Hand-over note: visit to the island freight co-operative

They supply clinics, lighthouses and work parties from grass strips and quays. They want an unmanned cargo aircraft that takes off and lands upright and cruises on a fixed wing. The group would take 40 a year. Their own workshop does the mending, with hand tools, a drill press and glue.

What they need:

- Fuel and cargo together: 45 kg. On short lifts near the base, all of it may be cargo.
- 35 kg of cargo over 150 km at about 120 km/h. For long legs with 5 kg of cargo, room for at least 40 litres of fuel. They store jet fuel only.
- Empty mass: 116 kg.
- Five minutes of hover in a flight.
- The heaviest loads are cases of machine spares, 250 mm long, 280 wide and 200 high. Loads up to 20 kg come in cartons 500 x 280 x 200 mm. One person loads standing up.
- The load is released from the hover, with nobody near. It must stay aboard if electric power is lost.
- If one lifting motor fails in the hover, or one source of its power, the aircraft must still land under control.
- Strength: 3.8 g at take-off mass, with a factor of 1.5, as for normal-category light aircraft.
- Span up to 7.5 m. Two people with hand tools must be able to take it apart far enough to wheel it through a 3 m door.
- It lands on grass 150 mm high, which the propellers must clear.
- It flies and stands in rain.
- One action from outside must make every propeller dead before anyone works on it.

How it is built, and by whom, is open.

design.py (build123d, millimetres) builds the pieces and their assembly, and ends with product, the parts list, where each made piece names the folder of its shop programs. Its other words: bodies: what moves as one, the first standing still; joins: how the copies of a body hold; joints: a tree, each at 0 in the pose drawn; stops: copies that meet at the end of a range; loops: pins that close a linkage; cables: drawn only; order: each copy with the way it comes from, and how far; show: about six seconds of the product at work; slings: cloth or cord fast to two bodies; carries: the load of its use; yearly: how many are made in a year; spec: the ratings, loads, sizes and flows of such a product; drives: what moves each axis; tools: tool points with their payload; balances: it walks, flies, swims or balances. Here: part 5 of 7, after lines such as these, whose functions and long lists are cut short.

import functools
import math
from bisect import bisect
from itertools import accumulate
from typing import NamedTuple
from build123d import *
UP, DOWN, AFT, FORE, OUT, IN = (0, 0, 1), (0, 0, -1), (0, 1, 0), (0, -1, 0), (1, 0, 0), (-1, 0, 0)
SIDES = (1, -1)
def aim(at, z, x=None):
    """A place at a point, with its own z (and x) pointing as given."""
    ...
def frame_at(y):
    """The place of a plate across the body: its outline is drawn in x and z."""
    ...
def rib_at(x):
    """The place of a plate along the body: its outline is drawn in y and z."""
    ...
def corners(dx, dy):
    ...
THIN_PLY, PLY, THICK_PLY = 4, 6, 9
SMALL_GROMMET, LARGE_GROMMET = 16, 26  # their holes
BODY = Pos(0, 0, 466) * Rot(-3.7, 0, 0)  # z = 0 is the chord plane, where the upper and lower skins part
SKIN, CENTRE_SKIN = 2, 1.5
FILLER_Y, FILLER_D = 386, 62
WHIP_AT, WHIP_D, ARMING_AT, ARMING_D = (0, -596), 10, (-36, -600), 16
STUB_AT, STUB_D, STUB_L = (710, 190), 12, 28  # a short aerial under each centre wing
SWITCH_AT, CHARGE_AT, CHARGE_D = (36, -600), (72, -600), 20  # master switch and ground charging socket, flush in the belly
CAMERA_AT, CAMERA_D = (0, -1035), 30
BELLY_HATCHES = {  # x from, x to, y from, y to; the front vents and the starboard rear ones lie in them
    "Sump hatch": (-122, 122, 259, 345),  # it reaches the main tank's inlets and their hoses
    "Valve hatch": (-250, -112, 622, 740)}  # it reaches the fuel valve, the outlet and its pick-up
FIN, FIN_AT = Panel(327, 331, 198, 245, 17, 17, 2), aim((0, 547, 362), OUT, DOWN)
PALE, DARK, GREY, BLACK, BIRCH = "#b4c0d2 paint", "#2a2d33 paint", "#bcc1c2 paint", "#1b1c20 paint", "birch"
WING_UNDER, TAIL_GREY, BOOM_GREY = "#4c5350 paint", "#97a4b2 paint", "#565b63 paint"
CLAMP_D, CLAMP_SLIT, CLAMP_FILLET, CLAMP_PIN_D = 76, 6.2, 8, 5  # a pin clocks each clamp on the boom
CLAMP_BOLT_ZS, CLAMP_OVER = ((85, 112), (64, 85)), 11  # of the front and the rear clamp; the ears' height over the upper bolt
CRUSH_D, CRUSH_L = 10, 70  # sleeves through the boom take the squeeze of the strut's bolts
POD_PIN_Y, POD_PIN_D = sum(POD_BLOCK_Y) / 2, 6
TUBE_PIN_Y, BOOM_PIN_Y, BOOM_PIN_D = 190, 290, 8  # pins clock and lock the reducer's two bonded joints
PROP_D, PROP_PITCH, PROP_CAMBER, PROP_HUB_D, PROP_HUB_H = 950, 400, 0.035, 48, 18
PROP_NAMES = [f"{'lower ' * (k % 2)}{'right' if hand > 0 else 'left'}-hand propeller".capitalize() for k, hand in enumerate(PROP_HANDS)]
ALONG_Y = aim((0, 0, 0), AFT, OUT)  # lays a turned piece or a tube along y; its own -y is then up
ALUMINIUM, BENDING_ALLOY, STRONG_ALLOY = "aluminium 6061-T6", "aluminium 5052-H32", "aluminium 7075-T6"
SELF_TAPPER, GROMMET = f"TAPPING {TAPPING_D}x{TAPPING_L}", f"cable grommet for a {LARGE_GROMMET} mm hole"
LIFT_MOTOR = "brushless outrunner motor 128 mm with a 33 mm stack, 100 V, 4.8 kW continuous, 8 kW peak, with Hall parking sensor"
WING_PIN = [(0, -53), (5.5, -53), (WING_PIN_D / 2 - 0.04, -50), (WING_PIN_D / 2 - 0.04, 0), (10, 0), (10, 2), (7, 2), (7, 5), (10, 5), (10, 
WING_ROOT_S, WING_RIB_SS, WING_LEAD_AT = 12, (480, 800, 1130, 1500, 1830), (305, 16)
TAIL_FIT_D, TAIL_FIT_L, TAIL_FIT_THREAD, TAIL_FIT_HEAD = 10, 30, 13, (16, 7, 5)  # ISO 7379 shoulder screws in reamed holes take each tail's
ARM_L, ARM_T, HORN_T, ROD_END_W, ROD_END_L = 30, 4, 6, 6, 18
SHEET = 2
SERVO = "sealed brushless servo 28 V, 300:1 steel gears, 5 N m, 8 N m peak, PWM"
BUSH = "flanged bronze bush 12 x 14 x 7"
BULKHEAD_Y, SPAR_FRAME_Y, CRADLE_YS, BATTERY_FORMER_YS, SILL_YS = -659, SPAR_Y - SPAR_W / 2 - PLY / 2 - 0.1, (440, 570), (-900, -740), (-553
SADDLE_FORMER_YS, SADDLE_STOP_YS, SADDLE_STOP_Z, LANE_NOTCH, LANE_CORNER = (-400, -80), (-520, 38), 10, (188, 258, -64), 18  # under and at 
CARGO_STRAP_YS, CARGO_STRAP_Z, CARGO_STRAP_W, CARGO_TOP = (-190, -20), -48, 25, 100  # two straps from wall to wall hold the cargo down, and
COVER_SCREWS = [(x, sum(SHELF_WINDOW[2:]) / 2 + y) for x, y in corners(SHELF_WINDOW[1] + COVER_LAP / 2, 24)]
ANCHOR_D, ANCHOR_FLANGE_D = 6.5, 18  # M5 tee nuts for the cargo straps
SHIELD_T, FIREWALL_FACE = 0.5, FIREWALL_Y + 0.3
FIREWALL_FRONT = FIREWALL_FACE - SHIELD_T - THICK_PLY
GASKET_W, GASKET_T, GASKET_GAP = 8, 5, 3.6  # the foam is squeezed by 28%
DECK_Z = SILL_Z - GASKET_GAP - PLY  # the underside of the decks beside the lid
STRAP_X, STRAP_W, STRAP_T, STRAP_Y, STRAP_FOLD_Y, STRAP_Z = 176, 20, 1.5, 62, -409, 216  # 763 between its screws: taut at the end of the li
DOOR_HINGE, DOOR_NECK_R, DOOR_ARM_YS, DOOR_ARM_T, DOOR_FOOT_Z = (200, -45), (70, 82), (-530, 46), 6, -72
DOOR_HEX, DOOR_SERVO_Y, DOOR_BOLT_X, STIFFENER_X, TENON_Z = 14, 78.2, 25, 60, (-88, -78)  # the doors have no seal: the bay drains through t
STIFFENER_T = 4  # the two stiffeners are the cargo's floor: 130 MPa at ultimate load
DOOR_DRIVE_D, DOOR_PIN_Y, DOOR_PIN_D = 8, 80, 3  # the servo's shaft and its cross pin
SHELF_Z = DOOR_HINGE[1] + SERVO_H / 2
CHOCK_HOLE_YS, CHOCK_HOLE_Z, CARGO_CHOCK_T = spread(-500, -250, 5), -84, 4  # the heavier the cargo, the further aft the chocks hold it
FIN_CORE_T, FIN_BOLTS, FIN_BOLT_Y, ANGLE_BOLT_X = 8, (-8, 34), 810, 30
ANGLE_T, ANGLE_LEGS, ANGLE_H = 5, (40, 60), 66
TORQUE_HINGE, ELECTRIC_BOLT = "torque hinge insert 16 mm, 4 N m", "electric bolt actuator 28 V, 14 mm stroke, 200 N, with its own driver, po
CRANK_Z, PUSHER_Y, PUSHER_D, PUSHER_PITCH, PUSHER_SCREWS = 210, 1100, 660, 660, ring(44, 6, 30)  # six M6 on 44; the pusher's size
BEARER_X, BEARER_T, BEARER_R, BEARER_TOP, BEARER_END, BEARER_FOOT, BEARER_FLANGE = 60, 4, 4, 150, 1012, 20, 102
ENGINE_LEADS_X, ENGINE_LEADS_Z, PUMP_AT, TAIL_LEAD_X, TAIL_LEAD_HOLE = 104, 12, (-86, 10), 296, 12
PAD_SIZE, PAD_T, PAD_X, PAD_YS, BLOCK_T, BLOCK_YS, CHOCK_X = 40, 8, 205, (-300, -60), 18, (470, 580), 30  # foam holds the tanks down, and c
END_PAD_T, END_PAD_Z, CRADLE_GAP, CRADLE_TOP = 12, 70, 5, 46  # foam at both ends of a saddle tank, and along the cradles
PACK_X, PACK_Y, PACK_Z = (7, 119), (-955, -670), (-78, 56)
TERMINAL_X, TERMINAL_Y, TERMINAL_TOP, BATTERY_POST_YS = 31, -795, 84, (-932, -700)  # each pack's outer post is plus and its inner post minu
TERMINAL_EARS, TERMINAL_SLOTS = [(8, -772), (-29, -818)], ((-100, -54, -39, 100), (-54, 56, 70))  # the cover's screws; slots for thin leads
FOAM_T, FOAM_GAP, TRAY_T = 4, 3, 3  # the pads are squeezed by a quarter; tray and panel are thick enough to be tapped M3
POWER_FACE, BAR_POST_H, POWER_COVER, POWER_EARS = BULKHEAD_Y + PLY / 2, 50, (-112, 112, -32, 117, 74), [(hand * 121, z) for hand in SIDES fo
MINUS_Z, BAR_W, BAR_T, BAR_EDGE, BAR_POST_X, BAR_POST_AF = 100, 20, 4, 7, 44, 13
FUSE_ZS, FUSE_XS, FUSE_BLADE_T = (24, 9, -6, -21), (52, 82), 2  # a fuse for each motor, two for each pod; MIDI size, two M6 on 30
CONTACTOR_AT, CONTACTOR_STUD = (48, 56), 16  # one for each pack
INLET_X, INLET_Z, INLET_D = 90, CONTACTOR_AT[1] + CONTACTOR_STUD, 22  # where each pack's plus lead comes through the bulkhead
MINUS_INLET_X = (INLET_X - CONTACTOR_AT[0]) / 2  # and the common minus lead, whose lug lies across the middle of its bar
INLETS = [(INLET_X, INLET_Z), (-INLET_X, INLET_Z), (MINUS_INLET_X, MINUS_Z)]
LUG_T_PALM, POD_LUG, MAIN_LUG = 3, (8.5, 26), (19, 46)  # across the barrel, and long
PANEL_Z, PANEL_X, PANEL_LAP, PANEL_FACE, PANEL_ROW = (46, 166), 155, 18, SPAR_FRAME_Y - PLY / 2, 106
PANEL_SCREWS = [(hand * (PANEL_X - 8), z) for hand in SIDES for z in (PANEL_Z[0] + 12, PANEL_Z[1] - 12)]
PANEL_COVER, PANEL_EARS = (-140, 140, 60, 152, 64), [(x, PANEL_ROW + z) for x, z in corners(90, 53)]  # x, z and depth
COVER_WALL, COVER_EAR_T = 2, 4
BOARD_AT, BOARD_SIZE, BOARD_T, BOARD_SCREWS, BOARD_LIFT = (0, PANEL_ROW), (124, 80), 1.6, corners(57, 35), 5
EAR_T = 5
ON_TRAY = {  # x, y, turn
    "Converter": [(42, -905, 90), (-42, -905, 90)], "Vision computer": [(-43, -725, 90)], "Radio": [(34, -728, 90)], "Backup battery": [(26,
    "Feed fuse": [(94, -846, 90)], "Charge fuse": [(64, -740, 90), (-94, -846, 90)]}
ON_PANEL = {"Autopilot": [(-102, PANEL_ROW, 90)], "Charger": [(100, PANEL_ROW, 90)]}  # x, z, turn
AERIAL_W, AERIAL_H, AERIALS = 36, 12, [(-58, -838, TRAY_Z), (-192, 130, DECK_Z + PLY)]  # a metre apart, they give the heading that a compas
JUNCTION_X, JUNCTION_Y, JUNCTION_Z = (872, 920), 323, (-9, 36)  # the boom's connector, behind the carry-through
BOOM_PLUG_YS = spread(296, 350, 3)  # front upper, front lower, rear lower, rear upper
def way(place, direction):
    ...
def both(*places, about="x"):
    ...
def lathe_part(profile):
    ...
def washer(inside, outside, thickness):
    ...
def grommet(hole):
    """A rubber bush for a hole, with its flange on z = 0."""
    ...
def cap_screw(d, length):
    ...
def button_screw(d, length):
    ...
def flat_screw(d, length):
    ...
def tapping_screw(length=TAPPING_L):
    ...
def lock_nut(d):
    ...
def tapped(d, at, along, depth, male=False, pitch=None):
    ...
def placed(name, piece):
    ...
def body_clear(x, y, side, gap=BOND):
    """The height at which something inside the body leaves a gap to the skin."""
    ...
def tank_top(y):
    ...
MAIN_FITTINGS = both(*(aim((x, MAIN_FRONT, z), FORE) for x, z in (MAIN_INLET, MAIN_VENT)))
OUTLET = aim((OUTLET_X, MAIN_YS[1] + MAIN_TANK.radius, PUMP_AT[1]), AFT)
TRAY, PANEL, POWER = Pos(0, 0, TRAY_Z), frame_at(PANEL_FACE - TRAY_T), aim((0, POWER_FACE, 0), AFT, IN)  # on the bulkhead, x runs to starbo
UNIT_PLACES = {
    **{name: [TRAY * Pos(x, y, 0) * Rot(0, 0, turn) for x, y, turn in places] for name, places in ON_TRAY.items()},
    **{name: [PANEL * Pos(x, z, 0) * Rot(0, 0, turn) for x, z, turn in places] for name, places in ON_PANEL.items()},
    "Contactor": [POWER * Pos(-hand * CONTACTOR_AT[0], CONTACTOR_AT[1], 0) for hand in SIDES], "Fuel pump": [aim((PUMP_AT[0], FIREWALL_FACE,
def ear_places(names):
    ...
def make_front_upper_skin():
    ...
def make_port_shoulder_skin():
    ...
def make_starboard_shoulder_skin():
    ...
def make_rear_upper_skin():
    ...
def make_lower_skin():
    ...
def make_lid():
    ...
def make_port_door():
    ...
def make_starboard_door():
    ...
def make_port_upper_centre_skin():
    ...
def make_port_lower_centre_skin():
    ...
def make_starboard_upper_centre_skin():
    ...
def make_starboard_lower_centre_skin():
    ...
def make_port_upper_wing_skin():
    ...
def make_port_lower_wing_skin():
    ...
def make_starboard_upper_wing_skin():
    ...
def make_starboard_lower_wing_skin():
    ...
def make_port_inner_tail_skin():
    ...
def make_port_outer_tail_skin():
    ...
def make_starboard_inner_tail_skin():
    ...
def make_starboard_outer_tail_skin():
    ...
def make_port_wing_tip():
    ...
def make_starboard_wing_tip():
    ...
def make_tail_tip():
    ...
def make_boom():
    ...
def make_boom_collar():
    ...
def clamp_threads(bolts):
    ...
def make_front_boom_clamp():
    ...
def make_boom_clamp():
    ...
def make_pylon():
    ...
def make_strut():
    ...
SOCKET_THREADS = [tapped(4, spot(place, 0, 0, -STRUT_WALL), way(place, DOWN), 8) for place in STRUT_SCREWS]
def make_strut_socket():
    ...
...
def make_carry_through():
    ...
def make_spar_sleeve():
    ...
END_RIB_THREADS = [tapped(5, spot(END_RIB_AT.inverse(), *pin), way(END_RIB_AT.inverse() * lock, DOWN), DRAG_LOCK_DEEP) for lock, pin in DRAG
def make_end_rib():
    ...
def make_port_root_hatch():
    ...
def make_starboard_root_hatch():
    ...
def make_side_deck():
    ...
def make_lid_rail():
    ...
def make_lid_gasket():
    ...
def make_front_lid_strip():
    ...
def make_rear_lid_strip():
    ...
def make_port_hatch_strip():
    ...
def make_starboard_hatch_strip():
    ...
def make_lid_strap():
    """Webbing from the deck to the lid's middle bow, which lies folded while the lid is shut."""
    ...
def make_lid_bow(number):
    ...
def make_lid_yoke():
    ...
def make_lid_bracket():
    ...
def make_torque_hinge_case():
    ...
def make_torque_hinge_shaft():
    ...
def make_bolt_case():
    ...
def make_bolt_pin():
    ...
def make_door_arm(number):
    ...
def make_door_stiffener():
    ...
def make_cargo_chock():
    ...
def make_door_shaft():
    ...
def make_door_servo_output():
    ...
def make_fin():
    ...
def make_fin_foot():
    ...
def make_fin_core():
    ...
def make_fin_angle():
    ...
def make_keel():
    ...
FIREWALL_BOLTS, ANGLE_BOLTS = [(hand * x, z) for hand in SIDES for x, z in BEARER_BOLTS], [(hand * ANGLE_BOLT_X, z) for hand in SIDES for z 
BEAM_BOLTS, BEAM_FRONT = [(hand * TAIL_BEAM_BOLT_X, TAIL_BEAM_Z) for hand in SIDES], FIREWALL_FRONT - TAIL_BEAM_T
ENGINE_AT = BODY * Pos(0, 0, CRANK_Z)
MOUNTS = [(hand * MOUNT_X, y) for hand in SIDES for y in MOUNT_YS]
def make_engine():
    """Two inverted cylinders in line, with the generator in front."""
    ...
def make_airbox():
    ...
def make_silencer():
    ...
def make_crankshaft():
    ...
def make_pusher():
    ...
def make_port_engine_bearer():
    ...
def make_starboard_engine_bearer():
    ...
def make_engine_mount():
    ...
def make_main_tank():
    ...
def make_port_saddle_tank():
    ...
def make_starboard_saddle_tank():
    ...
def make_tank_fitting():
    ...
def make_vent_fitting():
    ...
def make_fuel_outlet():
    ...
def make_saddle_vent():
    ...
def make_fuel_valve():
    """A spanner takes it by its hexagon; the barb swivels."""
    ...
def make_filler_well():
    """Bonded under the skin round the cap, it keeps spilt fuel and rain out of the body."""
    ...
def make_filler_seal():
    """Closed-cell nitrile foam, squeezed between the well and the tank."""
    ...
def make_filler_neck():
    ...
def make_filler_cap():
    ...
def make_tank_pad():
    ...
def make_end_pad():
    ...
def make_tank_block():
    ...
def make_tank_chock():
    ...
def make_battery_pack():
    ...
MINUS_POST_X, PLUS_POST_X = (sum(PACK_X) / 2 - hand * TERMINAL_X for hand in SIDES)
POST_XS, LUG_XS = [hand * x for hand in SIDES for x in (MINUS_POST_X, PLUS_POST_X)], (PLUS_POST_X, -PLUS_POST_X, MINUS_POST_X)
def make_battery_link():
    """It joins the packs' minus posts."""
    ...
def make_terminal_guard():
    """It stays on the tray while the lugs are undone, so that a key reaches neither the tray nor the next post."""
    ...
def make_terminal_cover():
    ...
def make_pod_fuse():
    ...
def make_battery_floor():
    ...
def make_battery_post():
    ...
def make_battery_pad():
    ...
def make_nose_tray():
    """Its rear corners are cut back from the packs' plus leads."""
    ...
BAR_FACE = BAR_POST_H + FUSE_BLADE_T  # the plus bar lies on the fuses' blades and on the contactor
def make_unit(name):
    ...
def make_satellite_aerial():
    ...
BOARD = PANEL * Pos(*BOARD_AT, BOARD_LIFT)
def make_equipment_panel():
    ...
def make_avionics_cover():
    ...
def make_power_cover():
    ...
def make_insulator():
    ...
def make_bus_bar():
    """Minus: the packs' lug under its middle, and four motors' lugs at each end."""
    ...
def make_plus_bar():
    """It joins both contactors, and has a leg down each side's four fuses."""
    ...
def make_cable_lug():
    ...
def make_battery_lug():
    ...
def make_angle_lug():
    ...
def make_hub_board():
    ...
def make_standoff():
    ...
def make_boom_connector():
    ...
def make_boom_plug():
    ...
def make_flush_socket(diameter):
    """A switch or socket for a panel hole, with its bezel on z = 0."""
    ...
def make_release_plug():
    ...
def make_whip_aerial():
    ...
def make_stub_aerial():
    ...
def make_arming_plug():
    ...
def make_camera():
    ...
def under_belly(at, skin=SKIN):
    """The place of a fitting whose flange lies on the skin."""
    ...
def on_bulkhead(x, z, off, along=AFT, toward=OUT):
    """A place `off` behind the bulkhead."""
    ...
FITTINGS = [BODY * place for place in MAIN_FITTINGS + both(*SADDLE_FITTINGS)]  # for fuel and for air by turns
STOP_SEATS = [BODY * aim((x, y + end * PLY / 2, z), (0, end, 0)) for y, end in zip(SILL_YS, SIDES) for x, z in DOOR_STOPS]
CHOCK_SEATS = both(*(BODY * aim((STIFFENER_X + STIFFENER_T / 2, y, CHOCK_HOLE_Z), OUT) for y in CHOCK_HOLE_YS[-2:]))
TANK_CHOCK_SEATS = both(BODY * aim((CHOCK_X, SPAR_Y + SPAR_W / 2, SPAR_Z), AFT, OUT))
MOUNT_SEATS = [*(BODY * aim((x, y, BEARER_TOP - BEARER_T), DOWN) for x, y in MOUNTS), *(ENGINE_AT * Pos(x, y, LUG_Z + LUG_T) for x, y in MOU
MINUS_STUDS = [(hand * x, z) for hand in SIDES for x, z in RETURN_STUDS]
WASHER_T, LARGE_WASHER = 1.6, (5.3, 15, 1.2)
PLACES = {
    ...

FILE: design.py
    "Door stop": STOP_SEATS,
    "Stop screw": [seat * aim((0, 0, -PLY), DOWN) for seat in STOP_SEATS],
    "Cargo chock": both(BODY * rib_at(STIFFENER_X + (STIFFENER_T + CARGO_CHOCK_T) / 2), about="z"),
    "Chock bolt": [seat * Pos(0, 0, CARGO_CHOCK_T) for seat in CHOCK_SEATS],
    "Chock nut": [seat * aim((0, 0, -STIFFENER_T), DOWN) for seat in CHOCK_SEATS],
    "Door shaft": both(BODY * Pos(DOOR_HINGE[0], 0, DOOR_HINGE[1]) * ALONG_Y),
    "Door bush": DOOR_BUSHES,
    **{name: both(DOOR_SERVO, about="y") for name in ("Door servo case", "Door servo output")},
    "Door pin": both(BODY * Pos(DOOR_HINGE[0], DOOR_PIN_Y, DOOR_HINGE[1] - 6)),
    "Door servo screw": [BODY * Pos(x, y, SHELF_Z + PLY) for x, y in DOOR_SERVO_SCREWS],
    "Fin": [FIN_AT],
    "Fin foot": [FIN_AT],
    "Fin core": [rib_at(0)],
    "Fin angle": both(BODY * Pos(FIN_CORE_T / 2, FIREWALL_FACE, sum(FIN_BOLTS) / 2), about="z"),
    "Fin bolt": [BODY * aim((FIN_CORE_T / 2 + ANGLE_T, FIN_BOLT_Y, z), OUT) for z in FIN_BOLTS],
    "Fin nut": [BODY * aim((-FIN_CORE_T / 2 - ANGLE_T, FIN_BOLT_Y, z), IN) for z in FIN_BOLTS],
    "Firewall bolt": [BODY * aim((x, FIREWALL_FACE + BEARER_T, z), AFT) for x, z in FIREWALL_BOLTS],
    "Firewall washer": [BODY * aim((x, FIREWALL_FRONT, z), FORE) for x, z in FIREWALL_BOLTS],
    "Firewall nut": [BODY * aim((x, FIREWALL_FRONT - WASHER_T, z), FORE) for x, z in FIREWALL_BOLTS],
    **{name: [ENGINE_AT] for name in ("Engine", "Airbox", "Silencer")},
    **{name: [ENGINE_AT * Pos(0, PUSHER_Y, 0) * ALONG_Y] for name in ("Crankshaft", "Pusher")},
    "Pusher screw": [ENGINE_AT * Pos(0, PUSHER_Y, 0) * ALONG_Y * Pos(x, y, PROP_HUB_H) for x, y in PUSHER_SCREWS],
    "Port engine bearer": [BODY],
    "Starboard engine bearer": [BODY],
    "Engine mount": [BODY * Pos(x, y, BEARER_TOP) for x, y in MOUNTS],
    "Mount washer": MOUNT_SEATS,
    "Mount screw": [seat * Pos(0, 0, WASHER_T) for seat in MOUNT_SEATS[:len(MOUNTS)]],
    "Engine screw": [seat * Pos(0, 0, WASHER_T) for seat in MOUNT_SEATS[len(MOUNTS):]],
    **{name: [BODY] for name in ("Main tank", "Port saddle tank", "Starboard saddle tank")},
    "Tank fitting": FITTINGS[::2],
    "Vent fitting": FITTINGS[1:len(MAIN_FITTINGS):2],
    "Saddle vent": FITTINGS[len(MAIN_FITTINGS) + 1::2],
    "Fuel outlet": [BODY * OUTLET],
    "Fuel valve": [BODY * aim((PUMP_AT[0], BEAM_FRONT, PUMP_AT[1]), FORE, OUT)],
    "Filler seal": [BODY * tank_top(FILLER_Y) * Pos(0, 0, GASKET_GAP - GASKET_T / 2)],
    **{name: [BODY * tank_top(FILLER_Y)] for name in ("Filler neck", "Filler cap")},
    "Tank pad": both(*(BODY * Pos(PAD_X, y, DECK_Z - PAD_T / 2) for y in PAD_YS)),
    "End pad": both(*(BODY * aim((PAD_X, y + end * (PLY + END_PAD_T) / 2, END_PAD_Z), AFT, OUT) for y, end in zip(SADDLE_STOP_YS, SIDES))),
    **{f"Cradle pad {k + 1}": [BODY * frame_at(y)] for k, y in enumerate(CRADLE_YS)},
    "Tank block": [*(BODY * tank_top(y) * Pos(0, 0, BLOCK_T / 2 - 1) for y in BLOCK_YS), *(seat * Pos(0, 0, 2 * THICK_PLY + BLOCK_T / 2) for seat in TANK_CHOCK_SEATS)],
    "Tank chock": [seat * Pos(0, 0, (layer + 0.5) * THICK_PLY) for layer in range(2) for seat in TANK_CHOCK_SEATS],
    "Battery pack": both(BODY * Pos(sum(PACK_X) / 2, 0, 0)),
    "Battery link": [BODY * Pos(0, TERMINAL_Y, TERMINAL_TOP + LUG_T_PALM / 2)],
    "Terminal guard": [BODY * Pos(0, TERMINAL_Y, 0)],
    "Terminal cover": [BODY],
    "Terminal cover screw": [BODY * TRAY * Pos(x, y, EAR_T) for x, y in TERMINAL_EARS],
    "Terminal screw": [BODY * Pos(x, TERMINAL_Y, TERMINAL_TOP + LUG_T_PALM) for x in POST_XS[1:]],
    "Minus screw": [BODY * Pos(MINUS_POST_X, TERMINAL_Y, TERMINAL_TOP + 2 * LUG_T_PALM)],
    "Battery floor": [BODY],
    "Battery post": [BODY * Pos(0, y, PACK_Z[0]) for y in BATTERY_POST_YS],
    "Floor screw": [BODY * aim((0, y, PACK_Z[0] - SHEET), DOWN) for y in BATTERY_POST_YS],
    "Tray screw": [BODY * TRAY * Pos(0, y, 0) for y in BATTERY_POST_YS],
    "Battery pad": both(*(BODY * Pos(sum(PACK_X) / 2, y, PACK_Z[1] + FOAM_GAP - FOAM_T / 2) for y in (-898, -734))),
    "Nose tray": [BODY * TRAY * Pos(0, 0, -TRAY_T / 2)],
    **{name: [BODY * place for place in places] for name, places in UNIT_PLACES.items()},
    "Tray unit screw": [BODY * place for place in ear_places(ON_TRAY)],
    "Panel unit screw": [BODY * place for place in ear_places(ON_PANEL)],
    "Pump screw": [BODY * place for place in ear_places(["Fuel pump"])],
    "Equipment panel": [BODY * frame_at(PANEL_FACE - TRAY_T / 2)],
    "Panel screw": [BODY * aim((x, PANEL_FACE - TRAY_T, z), FORE) for x, z in PANEL_SCREWS],
    "Avionics cover": [BODY * PANEL],

    "Avionics cover screw": [BODY * PANEL * Pos(x, z, COVER_EAR_T) for x, z in PANEL_EARS],
    "Satellite aerial": [BODY * Pos(*at) for at in AERIALS],
    "Battery lug": [BODY * Pos(x, TERMINAL_Y, TERMINAL_TOP + LUG_T_PALM * (x == MINUS_POST_X)) * Rot(0, 0, 90) for x in LUG_XS],
    "Inlet grommet": [on_bulkhead(x, z, 0) for x, z in INLETS],
    "Bulkhead nut": [on_bulkhead(x, z, -PLY, FORE) for x, z in BULKHEAD_NUTS],
    "Contactor screw": [BODY * place for place in ear_places(["Contactor"])],
    "Insulator": [on_bulkhead(x, z, 0, toward=UP if z == MINUS_Z else OUT) for x, z in BAR_POSTS],
    "Insulator washer": [on_bulkhead(x, z, -PLY, FORE) for x, z in BAR_POSTS],
    "Insulator screw": [on_bulkhead(x, z, -PLY - WASHER_T, FORE) for x, z in BAR_POSTS],
    "Pod fuse": [on_bulkhead(hand * sum(FUSE_XS) / 2, z, BAR_POST_H) for hand in SIDES for z in FUSE_ZS],
    "Fuse bolt": [on_bulkhead(x, z, BAR_FACE + BAR_T) for x, z in FUSE_BOLTS],
    "Fuse nut": [on_bulkhead(x, z, BAR_POST_H, FORE) for x, z in FUSE_BOLTS],
    "Bus bar": [BODY * frame_at(POWER_FACE + BAR_POST_H + BAR_T / 2)],
    "Plus bar": [BODY * frame_at(POWER_FACE + BAR_FACE + BAR_T / 2)],
    "Bar screw": [on_bulkhead(x, z, BAR_POST_H + BAR_T if z == MINUS_Z else BAR_FACE + (BAR_T if abs(x) == FUSE_XS[0] else LUG_T_PALM)) for x, z in BAR_POSTS],
    "Stud screw": [on_bulkhead(x, CONTACTOR_AT[1] + z, BAR_FACE + BAR_T) for x, z in corners(CONTACTOR_AT[0], CONTACTOR_STUD)],
    "Angle lug": [*(on_bulkhead(hand * CONTACTOR_AT[0], INLET_Z, BAR_FACE, toward=(hand, 0, 0)) for hand in SIDES), on_bulkhead(-MINUS_INLET_X, MINUS_Z, BAR_POST_H - BAR_T)],
    "Cable lug": [  # on the fuses, then on and under the minus bar
        *(on_bulkhead(hand * FUSE_XS[1], z, BAR_FACE, toward=(hand, 0, 0)) for hand in SIDES for z in FUSE_ZS),
        *(on_bulkhead(x, z, BAR_POST_H + off, along, (x, 0, 0)) for off, along in ((BAR_T, AFT), (0, FORE)) for x, z in MINUS_STUDS)],
    "Return bolt": [on_bulkhead(x, z, BAR_POST_H + BAR_T + LUG_T_PALM) for x, z in MINUS_STUDS],
    "Return nut": [on_bulkhead(x, z, BAR_POST_H - LUG_T_PALM, FORE) for x, z in MINUS_STUDS],
    "Lug bolt": [on_bulkhead(-MINUS_INLET_X, MINUS_Z, BAR_POST_H + BAR_T)],
    "Lug nut": [on_bulkhead(-MINUS_INLET_X, MINUS_Z, BAR_POST_H - BAR_T, FORE)],
    "Power cover": [BODY * POWER],
    "Power cover screw": [on_bulkhead(x, z, COVER_EAR_T) for x, z in POWER_EARS],
    "Hub board": [BODY * BOARD],
    "Standoff": [BODY * BOARD * Pos(x, y, -TRAY_T - BOARD_LIFT) for x, y in BOARD_SCREWS],
    "Board screw": [BODY * BOARD * Pos(x, y, BOARD_T) for x, y in BOARD_SCREWS],
    "Boom connector": both(BODY * Pos(0, JUNCTION_Y, 0), about="y"),
    "Boom plug": both(*(BODY * Pos(0, y, 0) for y in BOOM_PLUG_YS), about="y"),
    "Whip aerial": [BODY * under_belly(WHIP_AT)],
    "Stub aerial": both(BODY * under_belly(STUB_AT, CENTRE_SKIN)),
    "Arming plug": [BODY * under_belly(ARMING_AT)],
    "Master switch": [BODY * under_belly(SWITCH_AT)],
    "Charge socket": [BODY * under_belly(CHARGE_AT)],
    "Camera": [BODY * Pos(*CAMERA_AT, body_clear(*CAMERA_AT, -1))],
}

if __name__ == "__main__":
    assembly = Compound(children=[
        *placed("Lower skin", make_lower_skin()),  # Lower skin
        *placed("Front upper skin", make_front_upper_skin()),  # Front upper skin
        *placed("Port shoulder skin", make_port_shoulder_skin()),  # Port shoulder skin
        *placed("Starboard shoulder skin", make_starboard_shoulder_skin()),  # Starboard shoulder skin
        *placed("Rear upper skin", make_rear_upper_skin()),  # Rear upper skin
        *placed("Lid", make_lid()),  # Lid
        *placed("Port door", make_port_door()),  # Port door
        *placed("Starboard door", make_starboard_door()),  # Starboard door
        *placed("Port upper centre skin", make_port_upper_centre_skin()),  # Port upper centre skin
        *placed("Port lower centre skin", make_port_lower_centre_skin()),  # Port lower centre skin
        *placed("Starboard upper centre skin", make_starboard_upper_centre_skin()),  # Starboard upper centre skin
        *placed("Starboard lower centre skin", make_starboard_lower_centre_skin()),  # Starboard lower centre skin
        *placed("Port upper wing skin", make_port_upper_wing_skin()),  # Port upper wing skin
        *placed("Port lower wing skin", make_port_lower_wing_skin()),  # Port lower wing skin
        *placed("Starboard upper wing skin", make_starboard_upper_wing_skin()),  # Starboard upper wing skin
        *placed("Starboard lower wing skin", make_starboard_lower_wing_skin()),  # Starboard lower wing skin
        *placed("Port inner tail skin", make_port_inner_tail_skin()),  # Port inner tail skin
        *placed("Port outer tail skin", make_port_outer_tail_skin()),  # Port outer tail skin
        *placed("Starboard inner tail skin", make_starboard_inner_tail_skin()),  # Starboard inner tail skin
        *placed("Starboard outer tail skin", make_starboard_outer_tail_skin()),  # Starboard outer tail skin
        *placed("Port wing tip", make_port_wing_tip()),  # Port wing tip
        *placed("Starboard wing tip", make_starboard_wing_tip()),  # Starboard wing tip
        *placed("Tail tip", make_tail_tip()),  # Tail tip
        *placed("Boom", make_boom()),  # Boom
        *placed("Boom collar", make_boom_collar()),  # Boom collar
        *placed("Front boom clamp", make_front_boom_clamp()),  # Front boom clamp
        *placed("Boom clamp", make_boom_clamp()),  # Boom clamp
        *placed("Clamp pin", dowel(CLAMP_PIN_D, 10)),  # Clamp pin
        *placed("Pinch screw", flat_screw(6, 30)),  # Pinch screw
        *placed("Clamp bolt", cap_screw(8, 30)),  # Clamp bolt
        *placed("Pylon", make_pylon()),  # Pylon
        *placed("Boom grommet", grommet(LARGE_GROMMET)),  # Boom grommet
        *placed("Strut", make_strut()),  # Strut
        *placed("Strut socket", make_strut_socket()),  # Strut socket
        *placed("Strut foot", make_strut_foot()),  # Strut foot
        *placed("Blade aerial", make_blade_aerial()),  # Blade aerial
        *placed("Strut bolt", cap_screw(6, 100)),  # Strut bolt
        *placed("Crush sleeve", washer(6.4, CRUSH_D, CRUSH_L)),  # Crush sleeve
        *placed("Strut screw", button_screw(4, 8)),  # Strut screw
        *placed("Reducer", make_reducer()),  # Reducer
        *placed("Boom pin", dowel(BOOM_PIN_D, 80)),  # Boom pin
        *placed("Tube pin", dowel(POD_PIN_D, 55)),  # Tube pin
        *placed("Pod tube", make_pod_tube()),  # Pod tube
        *placed("Pod block", make_pod_block()),  # Pod block
        *placed("Pod pin", dowel(POD_PIN_D, 60)),  # Pod pin
        *placed("Motor plate", make_motor_plate()),  # Motor plate
        *placed("Plate screw", cap_screw(6, 16)),  # Plate screw
        *placed("Lift stator", make_lift_stator()),  # Lift stator
        *placed("Lift rotor", make_lift_rotor()),  # Lift rotor
        *placed("Motor screw", flat_screw(6, 16)),  # Motor screw
        *placed("Motor controller", make_motor_controller()),  # Motor controller
        *placed("Controller screw", cap_screw(4, 10)),  # Controller screw
        *placed("Right-hand propeller", make_right_hand_propeller()),  # Right-hand propeller
        *placed("Left-hand propeller", make_left_hand_propeller()),  # Left-hand propeller
        *placed("Lower right-hand propeller", make_lower_right_hand_propeller()),  # Lower right-hand propeller
        *placed("Lower left-hand propeller", make_lower_left_hand_propeller()),  # Lower left-hand propeller
        *placed("Propeller screw", button_screw(5, 30)),  # Propeller screw
        *placed("Front pod nose", make_front_pod_nose()),  # Front pod nose
        *placed("Front pod tail", make_front_pod_tail()),  # Front pod tail
        *placed("Rear pod nose", make_rear_pod_nose()),  # Rear pod nose
        *placed("Rear pod tail", make_rear_pod_tail()),  # Rear pod tail
        *placed("Cover bolt", button_screw(4, 16)),  # Cover bolt
        *placed("Cover screw", tapping_screw()),  # Cover screw
        *placed("Wing tongue", make_wing_tongue()),  # Wing tongue
        *placed("Wing spar", make_wing_spar()),  # Wing spar
        *placed("Tongue bolt", cap_screw(8, 16)),  # Tongue bolt
        *placed("Wing pin", lathe_part(WING_PIN)),  # Wing pin
        *placed("Wing root rib", make_wing_root_rib()),  # Wing root rib
        *placed("Drag pin", make_drag_pin()),  # Drag pin
        *placed("Drag washer", washer(6.4, 18, WASHER_T)),  # Drag washer
        *placed("Drag screw", cap_screw(6, 12)),  # Drag screw
        *placed("Drag lock screw", button_screw(5, 35)),  # Drag lock screw
        *placed("Wing plug", make_lead_plug()),  # Wing plug
        *placed("Port wing foam", make_port_wing_foam()),  # Port wing foam
        *placed("Starboard wing foam", make_starboard_wing_foam()),  # Starboard wing foam
        *placed("Wing rib 1", make_wing_rib(1)),  # Wing rib 1
        *placed("Wing rib 2", make_wing_rib(2)),  # Wing rib 2
        *placed("Wing rib 3", make_wing_rib(3)),  # Wing rib 3
        *placed("Wing rib 4", make_wing_rib(4)),  # Wing rib 4
        *placed("Wing rib 5", make_wing_rib(5)),  # Wing rib 5
        *placed("Wing rear spar", make_wing_rear_spar()),  # Wing rear spar
        *placed("Tail spar", make_tail_spar()),  # Tail spar
        *placed("Tail root rib", make_tail_root_rib()),  # Tail root rib
        *placed("Tail rib 1", make_tail_rib(1)),  # Tail rib 1
        *placed("Tail rib 2", make_tail_rib(2)),  # Tail rib 2
        *placed("Tail rear spar", make_tail_rear_spar()),  # Tail rear spar
        *placed("Port tail root", make_port_tail_root()),  # Port tail root
        *placed("Starboard tail root", make_starboard_tail_root()),  # Starboard tail root
        *placed("Tail socket", make_lead_socket()),  # Tail socket
        *placed("Tail plug", make_lead_plug()),  # Tail plug
        *placed("Tail beam", make_tail_beam()),  # Tail beam
        *placed("Beam bolt", cap_screw(6, 30)),  # Beam bolt
        *placed("Angle bolt", cap_screw(6, 35)),  # Angle bolt
        *placed("Beam nut", lock_nut(6)),  # Beam nut
        *placed("Tail root bolt", make_tail_root_bolt()),  # Tail root bolt
        *placed("Tail root nut", lock_nut(8)),  # Tail root nut
        *placed("Lead grommet", grommet(TAIL_LEAD_HOLE)),  # Lead grommet
        *placed("Tail bolt", cap_screw(5, 45)),  # Tail bolt
        *placed("Tail nut", lock_nut(5)),  # Tail nut
        *placed("Flap skin", make_flap_skin()),  # Flap skin
        *placed("Flap rib", make_flap_rib()),  # Flap rib
        *placed("Aileron tube", make_aileron_tube()),  # Aileron tube
        *placed("Ruddervator tube", make_ruddervator_tube()),  # Ruddervator tube
        *placed("Hinge bracket", make_hinge_bracket()),  # Hinge bracket
        *placed("Hinge bush", make_bush()),  # Hinge bush
        *placed("Horn", make_horn()),  # Horn
        *placed("Horn insert", make_insert()),  # Horn insert
        *placed("Servo frame", make_servo_frame()),  # Servo frame
        *placed("Servo hatch", make_servo_hatch()),  # Servo hatch
        *placed("Servo hatch screw", tapping_screw()),  # Servo hatch screw
        *placed("Servo screw", button_screw(3, 8)),  # Servo screw
        *placed("Servo case", make_servo_case()),  # Servo case
        *placed("Servo output", make_servo_output()),  # Servo output
        *placed("Servo arm", make_servo_arm()),  # Servo arm
        *placed("Arm washer", washer(3.2, 9, 0.8)),  # Arm washer
        *placed("Arm screw", button_screw(3, 6)),  # Arm screw
        *placed("Rod end", make_rod_end()),  # Rod end
        *placed("Rod nut", plain_nut(3)),  # Rod nut
        *placed("Pushrod", make_pushrod()),  # Pushrod
        *placed("Rod pin", make_shoulder_screw()),  # Rod pin
        *placed("Nose cap", make_nose_cap()),  # Nose cap
        *placed("Pitot", make_pitot()),  # Pitot
        *placed("Static port", make_static_port()),  # Static port
        *placed("Nose frame", make_nose_frame()),  # Nose frame
        *placed("Nose screw", tapping_screw(16)),  # Nose screw
        *placed("Battery hatch", make_battery_hatch()),  # Battery hatch
        *placed("Front hatch seat", make_front_hatch_seat()),  # Front hatch seat
        *placed("Rear hatch seat", make_rear_hatch_seat()),  # Rear hatch seat
        *placed("Hatch screw", tapping_screw()),  # Hatch screw
        *placed("Fuel hatch", make_fuel_hatch()),  # Fuel hatch
        *placed("Fuel hatch seat", make_fuel_hatch_seat()),  # Fuel hatch seat
        *placed("Fuel hatch screw", tapping_screw()),  # Fuel hatch screw
        *placed("Sump hatch", make_belly_hatch("Sump hatch")),  # Sump hatch
        *placed("Sump hatch seat", make_belly_seat("Sump hatch")),  # Sump hatch seat
        *placed("Valve hatch", make_belly_hatch("Valve hatch")),  # Valve hatch
        *placed("Valve hatch seat", make_belly_seat("Valve hatch")),  # Valve hatch seat
        *placed("Belly hatch screw", tapping_screw()),  # Belly hatch screw
        *placed("Release plug", make_release_plug()),  # Release plug
        *placed("Bulkhead", make_bulkhead()),  # Bulkhead
        *placed("Battery former 1", make_battery_former(1)),  # Battery former 1
        *placed("Battery former 2", make_battery_former(2)),  # Battery former 2
        *placed("Front sill", make_front_sill()),  # Front sill
        *placed("Rear sill", make_rear_sill()),  # Rear sill
        *placed("Bay shelf", make_bay_shelf()),  # Bay shelf
        *placed("Shelf cover", make_shelf_cover()),  # Shelf cover
        *placed("Shelf screw", button_screw(4, 10)),  # Shelf screw
        *placed("Tee nut", make_tee_nut()),  # Tee nut
        *placed("Spar frame", make_spar_frame()),  # Spar frame
        *placed("Tank cradle 1", make_tank_cradle(1)),  # Tank cradle 1
        *placed("Tank cradle 2", make_tank_cradle(2)),  # Tank cradle 2
        *placed("Firewall", make_firewall()),  # Firewall
        *placed("Fire shield", make_fire_shield()),  # Fire shield
        *placed("Bay wall", make_bay_wall()),  # Bay wall
        *placed("Longeron", make_longeron()),  # Longeron
        *placed("Longeron washer", washer(*LARGE_WASHER)),  # Longeron washer
        *placed("Longeron bolt", button_screw(5, 20)),  # Longeron bolt
        *placed("Longeron nut", lock_nut(5)),  # Longeron nut
        *placed("Cargo strap", make_cargo_strap()),  # Cargo strap
        *placed("Strap anchor", make_strap_anchor()),  # Strap anchor
        *placed("Anchor washer", washer(*LARGE_WASHER)),  # Anchor washer
        *placed("Anchor screw", button_screw(5, 10)),  # Anchor screw
        *placed("Saddle former 1", make_saddle_former(1)),  # Saddle former 1
        *placed("Saddle former 2", make_saddle_former(2)),  # Saddle former 2
        *placed("Saddle stop 1", make_saddle_stop(1)),  # Saddle stop 1
        *placed("Saddle stop 2", make_saddle_stop(2)),  # Saddle stop 2
        *placed("Root rib", make_root_rib()),  # Root rib
        *placed("Centre rear spar", make_centre_rear_spar()),  # Centre rear spar
        *placed("Nose rib 1", make_nose_rib(1)),  # Nose rib 1
        *placed("Nose rib 2", make_nose_rib(2)),  # Nose rib 2
        *placed("Mid rib 1", make_mid_rib(1)),  # Mid rib 1
        *placed("Mid rib 2", make_mid_rib(2)),  # Mid rib 2
        *placed("Port centre core", make_port_centre_core()),  # Port centre core
        *placed("Starboard centre core", make_starboard_centre_core()),  # Starboard centre core
        *placed("Tail bearer rib", make_tail_bearer_rib()),  # Tail bearer rib
        *placed("Stern rib", make_stern_rib()),  # Stern rib
        *placed("Carry-through", make_carry_through()),  # Carry-through
        *placed("Spar sleeve", make_spar_sleeve()),  # Spar sleeve
        *placed("End rib", make_end_rib()),  # End rib
        *placed("Wing socket", make_lead_socket()),  # Wing socket
        *placed("Firewall grommet", grommet(LARGE_GROMMET)),  # Firewall grommet
        *placed("Port root hatch", make_port_root_hatch()),  # Port root hatch
        *placed("Starboard root hatch", make_starboard_root_hatch()),  # Starboard root hatch
        *placed("Root hatch screw", button_screw(3, 10)),  # Root hatch screw
        *placed("Side deck", make_side_deck()),  # Side deck
        *placed("Front lid strip", make_front_lid_strip()),  # Front lid strip
        *placed("Rear lid strip", make_rear_lid_strip()),  # Rear lid strip
        *placed("Port hatch strip", make_port_hatch_strip()),  # Port hatch strip
        *placed("Starboard hatch strip", make_starboard_hatch_strip()),  # Starboard hatch strip
        *placed("Lid strap", make_lid_strap()),  # Lid strap
        *placed("Strap washer", washer(4.3, 12, 1)),  # Strap washer
        *placed("Strap screw", button_screw(4, 10)),  # Strap screw
        *placed("Lid gasket", make_lid_gasket()),  # Lid gasket
        *placed("Lid rail", make_lid_rail()),  # Lid rail
        *placed("Lid bow 1", make_lid_bow(1)),  # Lid bow 1
        *placed("Lid bow 2", make_lid_bow(2)),  # Lid bow 2
        *placed("Lid bow 3", make_lid_bow(3)),  # Lid bow 3
        *placed("Lid yoke", make_lid_yoke()),  # Lid yoke
        *placed("Lid bracket", make_lid_bracket()),  # Lid bracket
        *placed("Torque hinge case", make_torque_hinge_case()),  # Torque hinge case
        *placed("Torque hinge shaft", make_torque_hinge_shaft()),  # Torque hinge shaft
        *placed("Bolt case", make_bolt_case()),  # Bolt case
        *placed("Bolt pin", make_bolt_pin()),  # Bolt pin
        *placed("Bolt screw", button_screw(3, 12)),  # Bolt screw
        *placed("Door arm 1", make_door_arm(1)),  # Door arm 1
        *placed("Door arm 2", make_door_arm(2)),  # Door arm 2
        *placed("Door stiffener", make_door_stiffener()),  # Door stiffener
        *placed("Door stop", make_door_stop()),  # Door stop
        *placed("Stop screw", button_screw(5, 16)),  # Stop screw
        *placed("Cargo chock", make_cargo_chock()),  # Cargo chock
        *placed("Chock bolt", cap_screw(5, 16)),  # Chock bolt
        *placed("Chock nut", lock_nut(5)),  # Chock nut
        *placed("Door shaft", make_door_shaft()),  # Door shaft
        *placed("Door bush", make_bush()),  # Door bush
        *placed("Door servo case", make_servo_case()),  # Door servo case
        *placed("Door servo output", make_door_servo_output()),  # Door servo output
        *placed("Door pin", dowel(DOOR_PIN_D, 12)),  # Door pin
        *placed("Door servo screw", button_screw(3, 12)),  # Door servo screw
        *placed("Fin", make_fin()),  # Fin
        *placed("Fin foot", make_fin_foot()),  # Fin foot
        *placed("Fin core", make_fin_core()),  # Fin core
        *placed("Fin angle", make_fin_angle()),  # Fin angle
        *placed("Fin bolt", cap_screw(6, 30)),  # Fin bolt
        *placed("Fin nut", lock_nut(6)),  # Fin nut
        *placed("Firewall bolt", cap_screw(6, 25)),  # Firewall bolt
        *placed("Firewall washer", washer(6.4, 12, WASHER_T)),  # Firewall washer
        *placed("Firewall nut", lock_nut(6)),  # Firewall nut
        *placed("Keel", make_keel()),  # Keel
        *placed("Engine", make_engine()),  # Engine
        *placed("Airbox", make_airbox()),  # Airbox
        *placed("Silencer", make_silencer()),  # Silencer
        *placed("Crankshaft", make_crankshaft()),  # Crankshaft
        *placed("Pusher", make_pusher()),  # Pusher
        *placed("Pusher screw", cap_screw(6, 30)),  # Pusher screw
        *placed("Port engine bearer", make_port_engine_bearer()),  # Port engine bearer
        *placed("Starboard engine bearer", make_starboard_engine_bearer()),  # Starboard engine bearer
        *placed("Engine mount", make_engine_mount()),  # Engine mount
        *placed("Mount washer", washer(8.4, 16, WASHER_T)),  # Mount washer
        *placed("Mount screw", cap_screw(8, 12)),  # Mount screw
        *placed("Engine screw", cap_screw(8, 20)),  # Engine screw
        *placed("Main tank", make_main_tank()),  # Main tank
        *placed("Port saddle tank", make_port_saddle_tank()),  # Port saddle tank
        *placed("Starboard saddle tank", make_starboard_saddle_tank()),  # Starboard saddle tank
        *placed("Tank fitting", make_tank_fitting()),  # Tank fitting
        *placed("Vent fitting", make_vent_fitting()),  # Vent fitting
        *placed("Saddle vent", make_saddle_vent()),  # Saddle vent
        *placed("Fuel outlet", make_fuel_outlet()),  # Fuel outlet
        *placed("Fuel valve", make_fuel_valve()),  # Fuel valve
        *placed("Filler seal", make_filler_seal()),  # Filler seal
        *placed("Filler well", make_filler_well()),  # Filler well
        *placed("Filler neck", make_filler_neck()),  # Filler neck
        *placed("Filler cap", make_filler_cap()),  # Filler cap
        *placed("Tank pad", make_tank_pad()),  # Tank pad
        *placed("End pad", make_end_pad()),  # End pad
        *placed("Cradle pad 1", make_cradle_pad(1)),  # Cradle pad 1
        *placed("Cradle pad 2", make_cradle_pad(2)),  # Cradle pad 2
        *placed("Tank block", make_tank_block()),  # Tank block
        *placed("Tank chock", make_tank_chock()),  # Tank chock
        *placed("Battery pack", make_battery_pack()),  # Battery pack
        *placed("Battery link", make_battery_link()),  # Battery link
        *placed("Terminal guard", make_terminal_guard()),  # Terminal guard
        *placed("Terminal cover", make_terminal_cover()),  # Terminal cover
        *placed("Terminal cover screw", button_screw(3, 8)),  # Terminal cover screw
        *placed("Minus screw", button_screw(8, 16)),  # Minus screw
        *placed("Terminal screw", button_screw(8, 12)),  # Terminal screw
        *placed("Battery floor", make_battery_floor()),  # Battery floor
        *placed("Battery post", make_battery_post()),  # Battery post
        *placed("Floor screw", button_screw(5, 10)),  # Floor screw
        *placed("Tray screw", button_screw(5, 10)),  # Tray screw
        *placed("Battery pad", make_battery_pad()),  # Battery pad
        *placed("Nose tray", make_nose_tray()),  # Nose tray
        *placed("Converter", make_unit("Converter")),  # Converter
        *placed("Contactor", make_unit("Contactor")),  # Contactor
        *placed("Feed fuse", make_unit("Feed fuse")),  # Feed fuse
        *placed("Vision computer", make_unit("Vision computer")),  # Vision computer
        *placed("Radio", make_unit("Radio")),  # Radio
        *placed("Satellite aerial", make_satellite_aerial()),  # Satellite aerial
        *placed("Backup battery", make_unit("Backup battery")),  # Backup battery
        *placed("Charge fuse", make_unit("Charge fuse")),  # Charge fuse
        *placed("Autopilot", make_unit("Autopilot")),  # Autopilot
        *placed("Charger", make_unit("Charger")),  # Charger
        *placed("Fuel pump", make_unit("Fuel pump")),  # Fuel pump
        *placed("Tray unit screw", button_screw(3, 8)),  # Tray unit screw
        *placed("Panel unit screw", button_screw(3, 8)),  # Panel unit screw
        *placed("Pump screw", tapping_screw(13)),  # Pump screw
        *placed("Equipment panel", make_equipment_panel()),  # Equipment panel
        *placed("Panel screw", button_screw(4, 10)),  # Panel screw
        *placed("Avionics cover", make_avionics_cover()),  # Avionics cover
        *placed("Avionics cover screw", button_screw(3, 8)),  # Avionics cover screw
        *placed("Battery lug", make_battery_lug()),  # Battery lug
        *placed("Inlet grommet", grommet(INLET_D)),  # Inlet grommet
        *placed("Bulkhead nut", make_tee_nut()),  # Bulkhead nut
        *placed("Contactor screw", button_screw(4, 10)),  # Contactor screw
        *placed("Insulator", make_insulator()),  # Insulator
        *placed("Insulator washer", washer(6.4, 12, WASHER_T)),  # Insulator washer
        *placed("Insulator screw", button_screw(6, 16)),  # Insulator screw
        *placed("Pod fuse", make_pod_fuse()),  # Pod fuse
        *placed("Fuse bolt", button_screw(6, 12)),  # Fuse bolt
        *placed("Fuse nut", plain_nut(6)),  # Fuse nut
        *placed("Bus bar", make_bus_bar()),  # Bus bar
        *placed("Plus bar", make_plus_bar()),  # Plus bar
        *placed("Bar screw", button_screw(6, 16)),  # Bar screw
        *placed("Stud screw", button_screw(8, 12)),  # Stud screw
        *placed("Angle lug", make_angle_lug()),  # Angle lug
        *placed("Cable lug", make_cable_lug()),  # Cable lug
        *placed("Return bolt", cap_screw(6, 20)),  # Return bolt
        *placed("Return nut", lock_nut(6)),  # Return nut
        *placed("Lug bolt", cap_screw(8, 20)),  # Lug bolt
        *placed("Lug nut", lock_nut(8)),  # Lug nut
        *placed("Power cover", make_power_cover()),  # Power cover
        *placed("Power cover screw", button_screw(4, 10)),  # Power cover screw
        *placed("Hub board", make_hub_board()),  # Hub board
        *placed("Standoff", make_standoff()),  # Standoff
        *placed("Board screw", button_screw(3, 6)),  # Board screw
        *placed("Boom connector", make_boom_connector()),  # Boom connector
        *placed("Boom plug", make_boom_plug()),  # Boom plug
        *placed("Whip aerial", make_whip_aerial()),  # Whip aerial
        *placed("Stub aerial", make_stub_aerial()),  # Stub aerial
        *placed("Arming plug", make_arming_plug()),  # Arming plug
        *placed("Master switch", make_flush_socket(ARMING_D)),  # Master switch
        *placed("Charge socket", make_flush_socket(CHARGE_D)),  # Charge socket
        *placed("Camera", make_camera()),  # Camera
    ])


def made(name, material, finish, **more):
    return {name: {"folder": name.lower().replace(" ", "_").replace("-", "_"), "material": material, "finish": finish, **more}}


def all_made(names, material, finish):
    return {name: made(name, material, finish)[name] for name in names}


def bought(name, what, finish=None, material=None, grams=None, threads=None):
    return {name: {key: value for key, value in dict(bought=what, finish=finish, material=material, grams=grams, threads=threads).items() if value}}


def copies(name, share=0, of=1):
    """The names of a piece's copies, or of one of several equal shares of them."""
    count = len(PLACES[name]) // of
    return [f"{name}-{share * count + k + 1}" for k in range(count)]


def joined(first, second, how="glue"):
    """Joins between the copies of two pieces, share by share; a name with its number stands for that copy alone."""
    a, b = (copies(name) if name in PLACES else [name] for name in (first, second))
    count = max(len(a), len(b))
    return [[a[k * len(a) // count], b[k * len(b) // count], how] for k in range(count)]


def place_of(copy):
    name, _, number = copy.rpartition("-")
    return PLACES[name][int(number) - 1]


def put(names, direction=None, travel=0):
    """A step of assembly."""
    names = [names] if isinstance(names, str) else names
    step = {"put": [copy for name in names for copy in (copies(name) if name in PLACES else [name])]}
    return step if direction is None else {**step, "from": list(Vector(direction).normalized()), "travel": travel}


def fit(names, travel, axis=UP):
    """Steps for copies that each come in along an axis of their own, as screws do."""
    steps = {}
    for copy in put(names)["put"]:
        direction = way(place_of(copy), axis)
        steps.setdefault(tuple(round(v, 4) for v in direction), []).append(copy)
    return [put(group, direction, travel) for direction, group in steps.items()]


def aside(name, steps, direction, travel):
    """A group that is built on the bench and then put in."""
    return [{"group": name, "steps": steps}, put("@" + name, direction, travel)]


HANDS = ("Port", "Starboard")
WING_RIBS = [f"Wing rib {k + 1}" for k in range(len(WING_RIB_SS))]


def of_surface(name, number):
    """The copies of a control surface's piece on one of the four: ailerons (0, 2) have two lengths, ruddervators (1, 3) one."""
    side = copies(name, number // 2, 2)
    split = {"Flap skin": 4, "Flap rib": 7, "Hinge bracket": 3, "Hinge bush": 3}.get(name, len(side) // 2)
    return side[split:] if number % 2 else side[:split]


def flap_ribs(number):
    """A surface's ribs, length by length: the last has a fourth, under the horn."""
    ribs = of_surface("Flap rib", number)
    return [share for share in (ribs[:-4], ribs[-4:]) if share]


def flap_tube(number):
    return f"{'Ruddervator' if number % 2 else 'Aileron'} tube-{number // 2 + 1}"

def panel_joins(k):
    """The bonds of the wing and the tail on one side."""
    wing, tail = ([f"{HANDS[k]} {half} skin-1" for half in halves] for halves in (("upper wing", "lower wing"), ("inner tail", "outer tail")))
    pairs = [wing, tail, *((f"{name}-{k + 1}", skin) for name in ("Wing root rib", *WING_RIBS, "Wing rear spar") for skin in wing)]
    pairs += [(f"{name}-{k + 1}", skin) for name in ("Tail root rib", "Tail rib 1", "Tail rib 2", "Tail rear spar", "Tail tip") for skin in tail]
    pairs += [(f"{HANDS[k]} wing {name}-1", skin) for name in ("tip", "foam") for skin in wing] + [(f"{HANDS[k]} wing foam-1", f"Wing spar-{k + 1}")]
    pairs += [(f"{name}-{k + 1}", f"Wing spar-{k + 1}") for name in WING_RIBS] + [(f"Wing root rib-{k + 1}", f"Wing tongue-{k + 1}")]
    pairs += [(f"{name}-{k + 1}", f"Tail spar-{k + 1}") for name in ("Tail root rib", "Tail rib 1", "Tail rib 2")]
    for number, spar in ((2 * k, f"Wing rear spar-{k + 1}"), (2 * k + 1, f"Tail rear spar-{k + 1}")):
        skins = of_surface("Flap skin", number)
        pairs += [(copy, spar) for name in ("Hinge bracket", "Servo frame") for copy in of_surface(name, number)]
        pairs += [(rib, other) for i, ribs in enumerate(flap_ribs(number)) for rib in ribs for other in (flap_tube(number), *skins[2 * i:2 * i + 2])]
        pairs += [(f"Horn-{number + 1}", skins[-1])]
    return [[*pair, "glue"] for pair in pairs]


def body_joins():
    """The bonds of the body, the lid and the doors."""
    front, rear = "Front upper skin", "Rear upper skin"
    pairs = [("Spar frame", "Carry-through"), ("Bay shelf", "Rear sill"), ("Bay shelf", "Spar frame"), ("Fire shield", "Firewall"), ("Lid bracket", "Bulkhead")]
    pairs += [("Bay wall", name) for name in ("Bulkhead", "Front sill", "Bay shelf", "Spar frame", "Side deck", "Saddle former 1", "Saddle former 2", "Saddle stop 1", "Saddle stop 2")]
    pairs += [("Longeron", name) for name in ("Bay wall", "Carry-through", "Spar frame", "Bay shelf")] + [("Side deck", "Spar frame"), ("Strap anchor", "Bay wall")]
    pairs += [(name, skin) for name in ("Nose frame", "Bulkhead") for skin in (front, "Lower skin")]
    pairs += [(name, skin) for name in ("Spar frame", "Firewall", "Root rib", "Stern rib", "Tank cradle 1", "Tank cradle 2") for skin in (rear, "Lower skin")]
    pairs += [(name, "Lower skin") for name in (front, "Battery former 1", "Battery former 2", "Front sill", "Rear sill", "Bay wall", "Saddle former 1", "Saddle former 2", "Keel", "Sump hatch seat", "Valve hatch seat")]
    pairs += [(name, front) for name in ("Front hatch seat", "Rear hatch seat", "Static port", "Side deck", "Saddle stop 1", "Front lid strip", "Port hatch strip", "Starboard hatch strip")]
    pairs += [(name, "Carry-through") for name in ("Root rib", "Nose rib 1", "Nose rib 2", "Mid rib 1", "Mid rib 2", "Spar sleeve")]
    pairs += [(name, "Root rib") for name in ("Spar frame", "Tank cradle 1", "Tank cradle 2", "Firewall")]
    pairs += [("Rear lid strip", "Spar frame"), ("Rear lid strip", rear), ("Lid gasket", "Side deck"), ("Lid yoke", "Lid bow 1"), ("Pitot", "Nose cap"), ("Fin", "Fin core"), ("Fin foot", "Fin core")]
    pairs += [(f"Lid bow {k}", name) for k in (1, 2, 3) for name in ("Lid", "Lid rail")]
    pairs += [(f"Door arm {k}", name) for k in (1, 2) for name in ("Door shaft", "Door stiffener")]
    pairs += zip(copies("Tee nut"), [*["Bay shelf"] * len(COVER_SCREWS), *["Spar frame"] * len(PANEL_SCREWS), *copies("Side deck"), *["Lid bow 2"] * 2])
    pairs += [("Centre rear spar", name) for name in ("Mid rib 1", "Mid rib 2", "Tail bearer rib")]
    pairs += [("Tail beam", "Firewall"), ("Fuel hatch seat", rear), ("Filler well", rear), ("Filler seal", "Filler well"), ("Bulkhead nut", "Bulkhead")]
    pairs += zip(copies("Satellite aerial"), ["Nose tray", "Side deck-2"])
    pairs += zip(copies("Door bush"), ["Front sill", "Rear sill"] * 2)
    for k, hand in enumerate(HANDS):
        pairs += [(f"{name}-{k + 1}", f"{hand} {half} centre skin") for name in ("Root rib", "End rib", "Centre rear spar", "Nose rib 1", "Nose rib 2", "Mid rib 1", "Mid rib 2", "Tail bearer rib") for half in ("upper", "lower")]
        pairs += [(f"{name}-{k + 1}", f"{hand} shoulder skin") for name in ("Saddle stop 2", "Side deck")] + [(f"{hand} shoulder skin", skin) for skin in (front, rear)]
        pairs += [(f"{name}-{k + 1}", f"{hand} door") for name in ("Door arm 1", "Door arm 2", "Door stiffener")]
        pairs += [(f"{hand} upper centre skin", f"{hand} lower centre skin"), (f"{hand} tail root", f"{hand} upper centre skin"), (f"{hand} tail root", f"Tail bearer rib-{k + 1}")]
        pairs += [(f"Tail socket-{k + 1}", f"{hand} tail root"), (f"Stub aerial-{k + 1}", f"{hand} lower centre skin")]
        pairs += [(f"{hand} centre core", name) for name in (f"{hand} upper centre skin", f"{hand} lower centre skin", "Carry-through")]
    return [join for pair in pairs for join in joined(*pair)]


PIECES = {
    **all_made(["Front upper skin", "Rear upper skin", "Lid", *(f"{hand} {part} skin" for hand in ("Port", "Starboard") for part in ("shoulder", "upper centre", "upper wing"))], "PC", PALE),
    **all_made(["Lower skin", "Port door", "Starboard door", "Port lower centre skin", "Starboard lower centre skin"], "PC", DARK),
    **all_made(["Port lower wing skin", "Starboard lower wing skin"], "PC", WING_UNDER),
    **all_made([f"{hand} {half} tail skin" for hand in ("Port", "Starboard") for half in ("inner", "outer")], "PC", TAIL_GREY),
    **all_made(["Port wing tip", "Starboard wing tip", "Tail tip"], "PA12", TAIL_GREY),
    **made("Boom", ALUMINIUM, BOOM_GREY),
    **all_made(["Boom collar", "Reducer"], ALUMINIUM, "aluminium"),
    **made("Front boom clamp", ALUMINIUM, "aluminium", threads=clamp_threads(CLAMP_BOLT_ZS[0])), **made("Boom clamp", ALUMINIUM, "aluminium", threads=clamp_threads(CLAMP_BOLT_ZS[1])),
    **all_made(["Pod block", "Motor plate"], ALUMINIUM, "aluminium"),
    **made("Pod tube", ALUMINIUM, BLACK),
    **made("Strut", "aluminium 6063-T6", BLACK),
    **made("Strut socket", ALUMINIUM, "#6f6c58 paint", threads=SOCKET_THREADS),
    **bought("Boom grommet", GROMMET, "black rubber", "rubber", 1),
    **all_made(["Pylon", "Strut foot", "Front pod nose", "Front pod tail", "Rear pod nose", "Rear pod tail"], "PA12", GREY),
    **bought("Blade aerial", "blade aerial 900 MHz on an aluminium saddle base", "#dfe2e6 paint", "aluminium", 130, BLADE_THREADS),
    **bought("Lift stator", LIFT_MOTOR, "copper", "copper", 1050, STATOR_THREADS),
    **bought("Lift rotor", LIFT_MOTOR, BLACK, "aluminium", 700, ROTOR_THREADS),
    **bought("Motor controller", "sealed brushless motor controller 100 V, 120 A, two CAN ports, with parking brake, a 125 A input fuse and potted leads", BLACK, "aluminium", 400),
    **{name: bought(name, f"carbon {name.lower()} {PROP_D} x {PROP_PITCH}, cambered, for a coaxial pair", BLACK, "carbon fibre", 380)[name] for name in PROP_NAMES},
    **bought("Crush sleeve", f"steel spacer 6.4 x {CRUSH_D} x {CRUSH_L}", "zinc steel", "steel", 25), **bought("Clamp pin", "ISO2338 5x10"),
    **bought("Pinch screw", "ISO10642 M6x30"), **bought("Clamp bolt", "ISO4762 M8x30"), **bought("Strut bolt", "ISO4762 M6x100"), **bought("Strut screw", "ISO7380 M4x8"),
    **bought("Boom pin", "ISO2338 8x80"), **bought("Tube pin", "ISO2338 6x55"), **bought("Pod pin", "ISO2338 6x60"),
    **bought("Plate screw", "ISO4762 M6x16"), **bought("Motor screw", "ISO10642 M6x16"), **bought("Controller screw", "ISO4762 M4x10"),
    **bought("Propeller screw", "ISO7380 M5x30"), **bought("Cover bolt", "ISO7380 M4x16"), **bought("Cover screw", SELF_TAPPER),
    **all_made(["Wing tongue", "Tail spar"], STRONG_ALLOY, "aluminium"),
    **all_made(["Wing spar", "Wing root rib", "Tail beam", "Aileron tube", "Ruddervator tube", "Servo arm"], ALUMINIUM, "aluminium"),
    **made("Wing pin", "alloy steel 42CrMo4", "zinc steel"),
    **made("Drag pin", "stainless steel 303", "stainless steel", threads=DRAG_PIN_THREADS),
    **bought("Drag washer", "large washer 6.4 x 18 x 1.6", "steel", "steel", 3), **bought("Drag screw", "ISO4762 M6x12"), **bought("Drag lock screw", "ISO7380 M5x35"),
    **{f"{hand} wing foam": bought(hand, "two-part rigid polyurethane pouring foam, 32 kg/m3", "#e0d29a plastic", "foam", 930)[hand] for hand in HANDS},
    **all_made(["Port centre core", "Starboard centre core"], "foam", "#e0d29a plastic"),
    **{f"{part} {half}": bought(part, f"blind-mating {half}, keyed, 28 V 5 A and a servo signal", BLACK, "PA6", 8)[part] for part in ("Wing", "Tail") for half in ("socket", "plug")},
    **bought("Beam bolt", "ISO4762 M6x30"), **bought("Angle bolt", "ISO4762 M6x35"), **bought("Beam nut", "ISO7040 M6"),
    **bought("Tail root bolt", f"hexagon socket head shoulder screw {TAIL_FIT_D} x {TAIL_FIT_L}, M8, to ISO 7379, class 12.9", "blackened steel", "steel", 33, [tapped(8, (0, 0, -TAIL_FIT_L), DOWN, TAIL_FIT_THREAD, male=True)]),
    **bought("Tail root nut", "ISO7040 M8"),
    **all_made([*WING_RIBS, "Wing rear spar", "Tail root rib", "Tail rib 1", "Tail rib 2", "Tail rear spar", "Flap rib"], "plywood", BIRCH),
    **all_made(["Port tail root", "Starboard tail root", "Hinge bracket"], "PA12", TAIL_GREY),
    **made("Flap skin", "PC", "#7d8791 paint"),
    **all_made(["Horn", "Servo frame"], "PA12", "black plastic"),
    **made("Servo hatch", BENDING_ALLOY, DARK),
    **bought("Servo case", SERVO, BLACK, "aluminium", 230, SERVO_THREADS),
    **bought("Servo output", SERVO, "steel", "steel", 13, OUTPUT_THREADS),
    **bought("Hinge bush", BUSH, "bronze", "phosphor bronze", 3),
    **bought("Rod end", "rod end M3 with a 4 mm plain bearing", "steel", "steel", 4, ROD_END_THREADS),
    **bought("Rod pin", "shoulder screw 4 x 6, M3", "steel", "steel", 2, [tapped(3, (0, 0, 0), DOWN, ARM_T, male=True)]),
    **bought("Tongue bolt", "ISO4762 M8x16"), **bought("Tail bolt", "ISO4762 M5x45"), **bought("Tail nut", "ISO7040 M5"),
    **bought("Horn insert", "INSERT M3x6"), **bought("Servo hatch screw", SELF_TAPPER), **bought("Servo screw", "ISO7380 M3x8"),
    **bought("Arm washer", "large washer 3.2 x 9 x 0.8", "steel", "steel", 0.4), **bought("Arm screw", "ISO7380 M3x6"), **bought("Pushrod", "ROD M3x35"), **bought("Rod nut", "ISO4032 M3"),
    **made("Nose cap", "PA12", "#c2c3c0 paint"),
    **made("Battery hatch", "PC", PALE), **made("Fuel hatch", "PA12", PALE),
    **all_made(["Front hatch seat", "Rear hatch seat", "Fuel hatch seat", "Sump hatch seat", "Valve hatch seat", "Filler well", "Spar sleeve", "Lid yoke", "Lid bracket", "Avionics cover", "Power cover", "Terminal guard", "Terminal cover"], "PA12", "black plastic"),
    **all_made(["Port root hatch", "Starboard root hatch", *BELLY_HATCHES, "Keel"], "PA12", DARK),
    **made("Fin", "PA12", "#1e2030 paint"),
    **made("Fin foot", "PA12", "#4a4a55 paint"),
    **all_made([
        "Nose frame", "Bulkhead", "Battery former 1", "Battery former 2", "Front sill", "Rear sill", "Bay shelf", "Spar frame", "Tank cradle 1", "Tank cradle 2",
        "Firewall", "Bay wall", "Root rib", "Centre rear spar", "Nose rib 1", "Nose rib 2", "Mid rib 1", "Mid rib 2", "Tail bearer rib", "Stern rib", "Side deck", "Lid rail",
        "Lid bow 1", "Lid bow 2", "Lid bow 3", "Shelf cover", "Saddle former 1", "Saddle former 2", "Saddle stop 1", "Saddle stop 2"], "plywood", BIRCH),
    **made("Fire shield", "stainless steel 304", "stainless steel"),
    **made("Lid gasket", "foam", "black rubber"),
    **made("Carry-through", ALUMINIUM, GREY), **made("End rib", ALUMINIUM, GREY, threads=END_RIB_THREADS),
    **all_made(["Door arm 1", "Door arm 2", "Door stiffener", "Door shaft", "Cargo chock"], ALUMINIUM, "aluminium"),
    **all_made(["Fin core", "Longeron"], STRONG_ALLOY, "aluminium"),
    **bought("Longeron bolt", "ISO7380 M5x20"), **bought("Longeron nut", "ISO7040 M5"), **bought("Anchor screw", "ISO7380 M5x10"),
    **{name: bought(name, "large washer 5.3 x 15 x 1.2", "steel", "steel", 1.5)[name] for name in ("Longeron washer", "Anchor washer")},
    **bought("Cargo strap", f"polyester lashing strap {CARGO_STRAP_W} x {STRAP_T}, 2.5 kN, with a cam buckle and an eyelet at each end", "#c8641e fabric", "fabric", 65),
    **bought("Strap anchor", f"bond-in tee nut M5 x {THIN_PLY}, flange {ANCHOR_FLANGE_D}", "zinc steel", "steel", 3, ANCHOR_THREADS),
    **made("Fin angle", ALUMINIUM, "aluminium"),
    **bought("Pitot", "heated pitot probe with air data sensor, 28 V, CAN", BLACK, "aluminium", 45),
    **bought("Static port", "flush static port 8 mm", BLACK, "aluminium", 2),
    **bought("Torque hinge case", TORQUE_HINGE, "zinc steel", "zinc", 22), **bought("Torque hinge shaft", TORQUE_HINGE, "steel", "steel", 13),
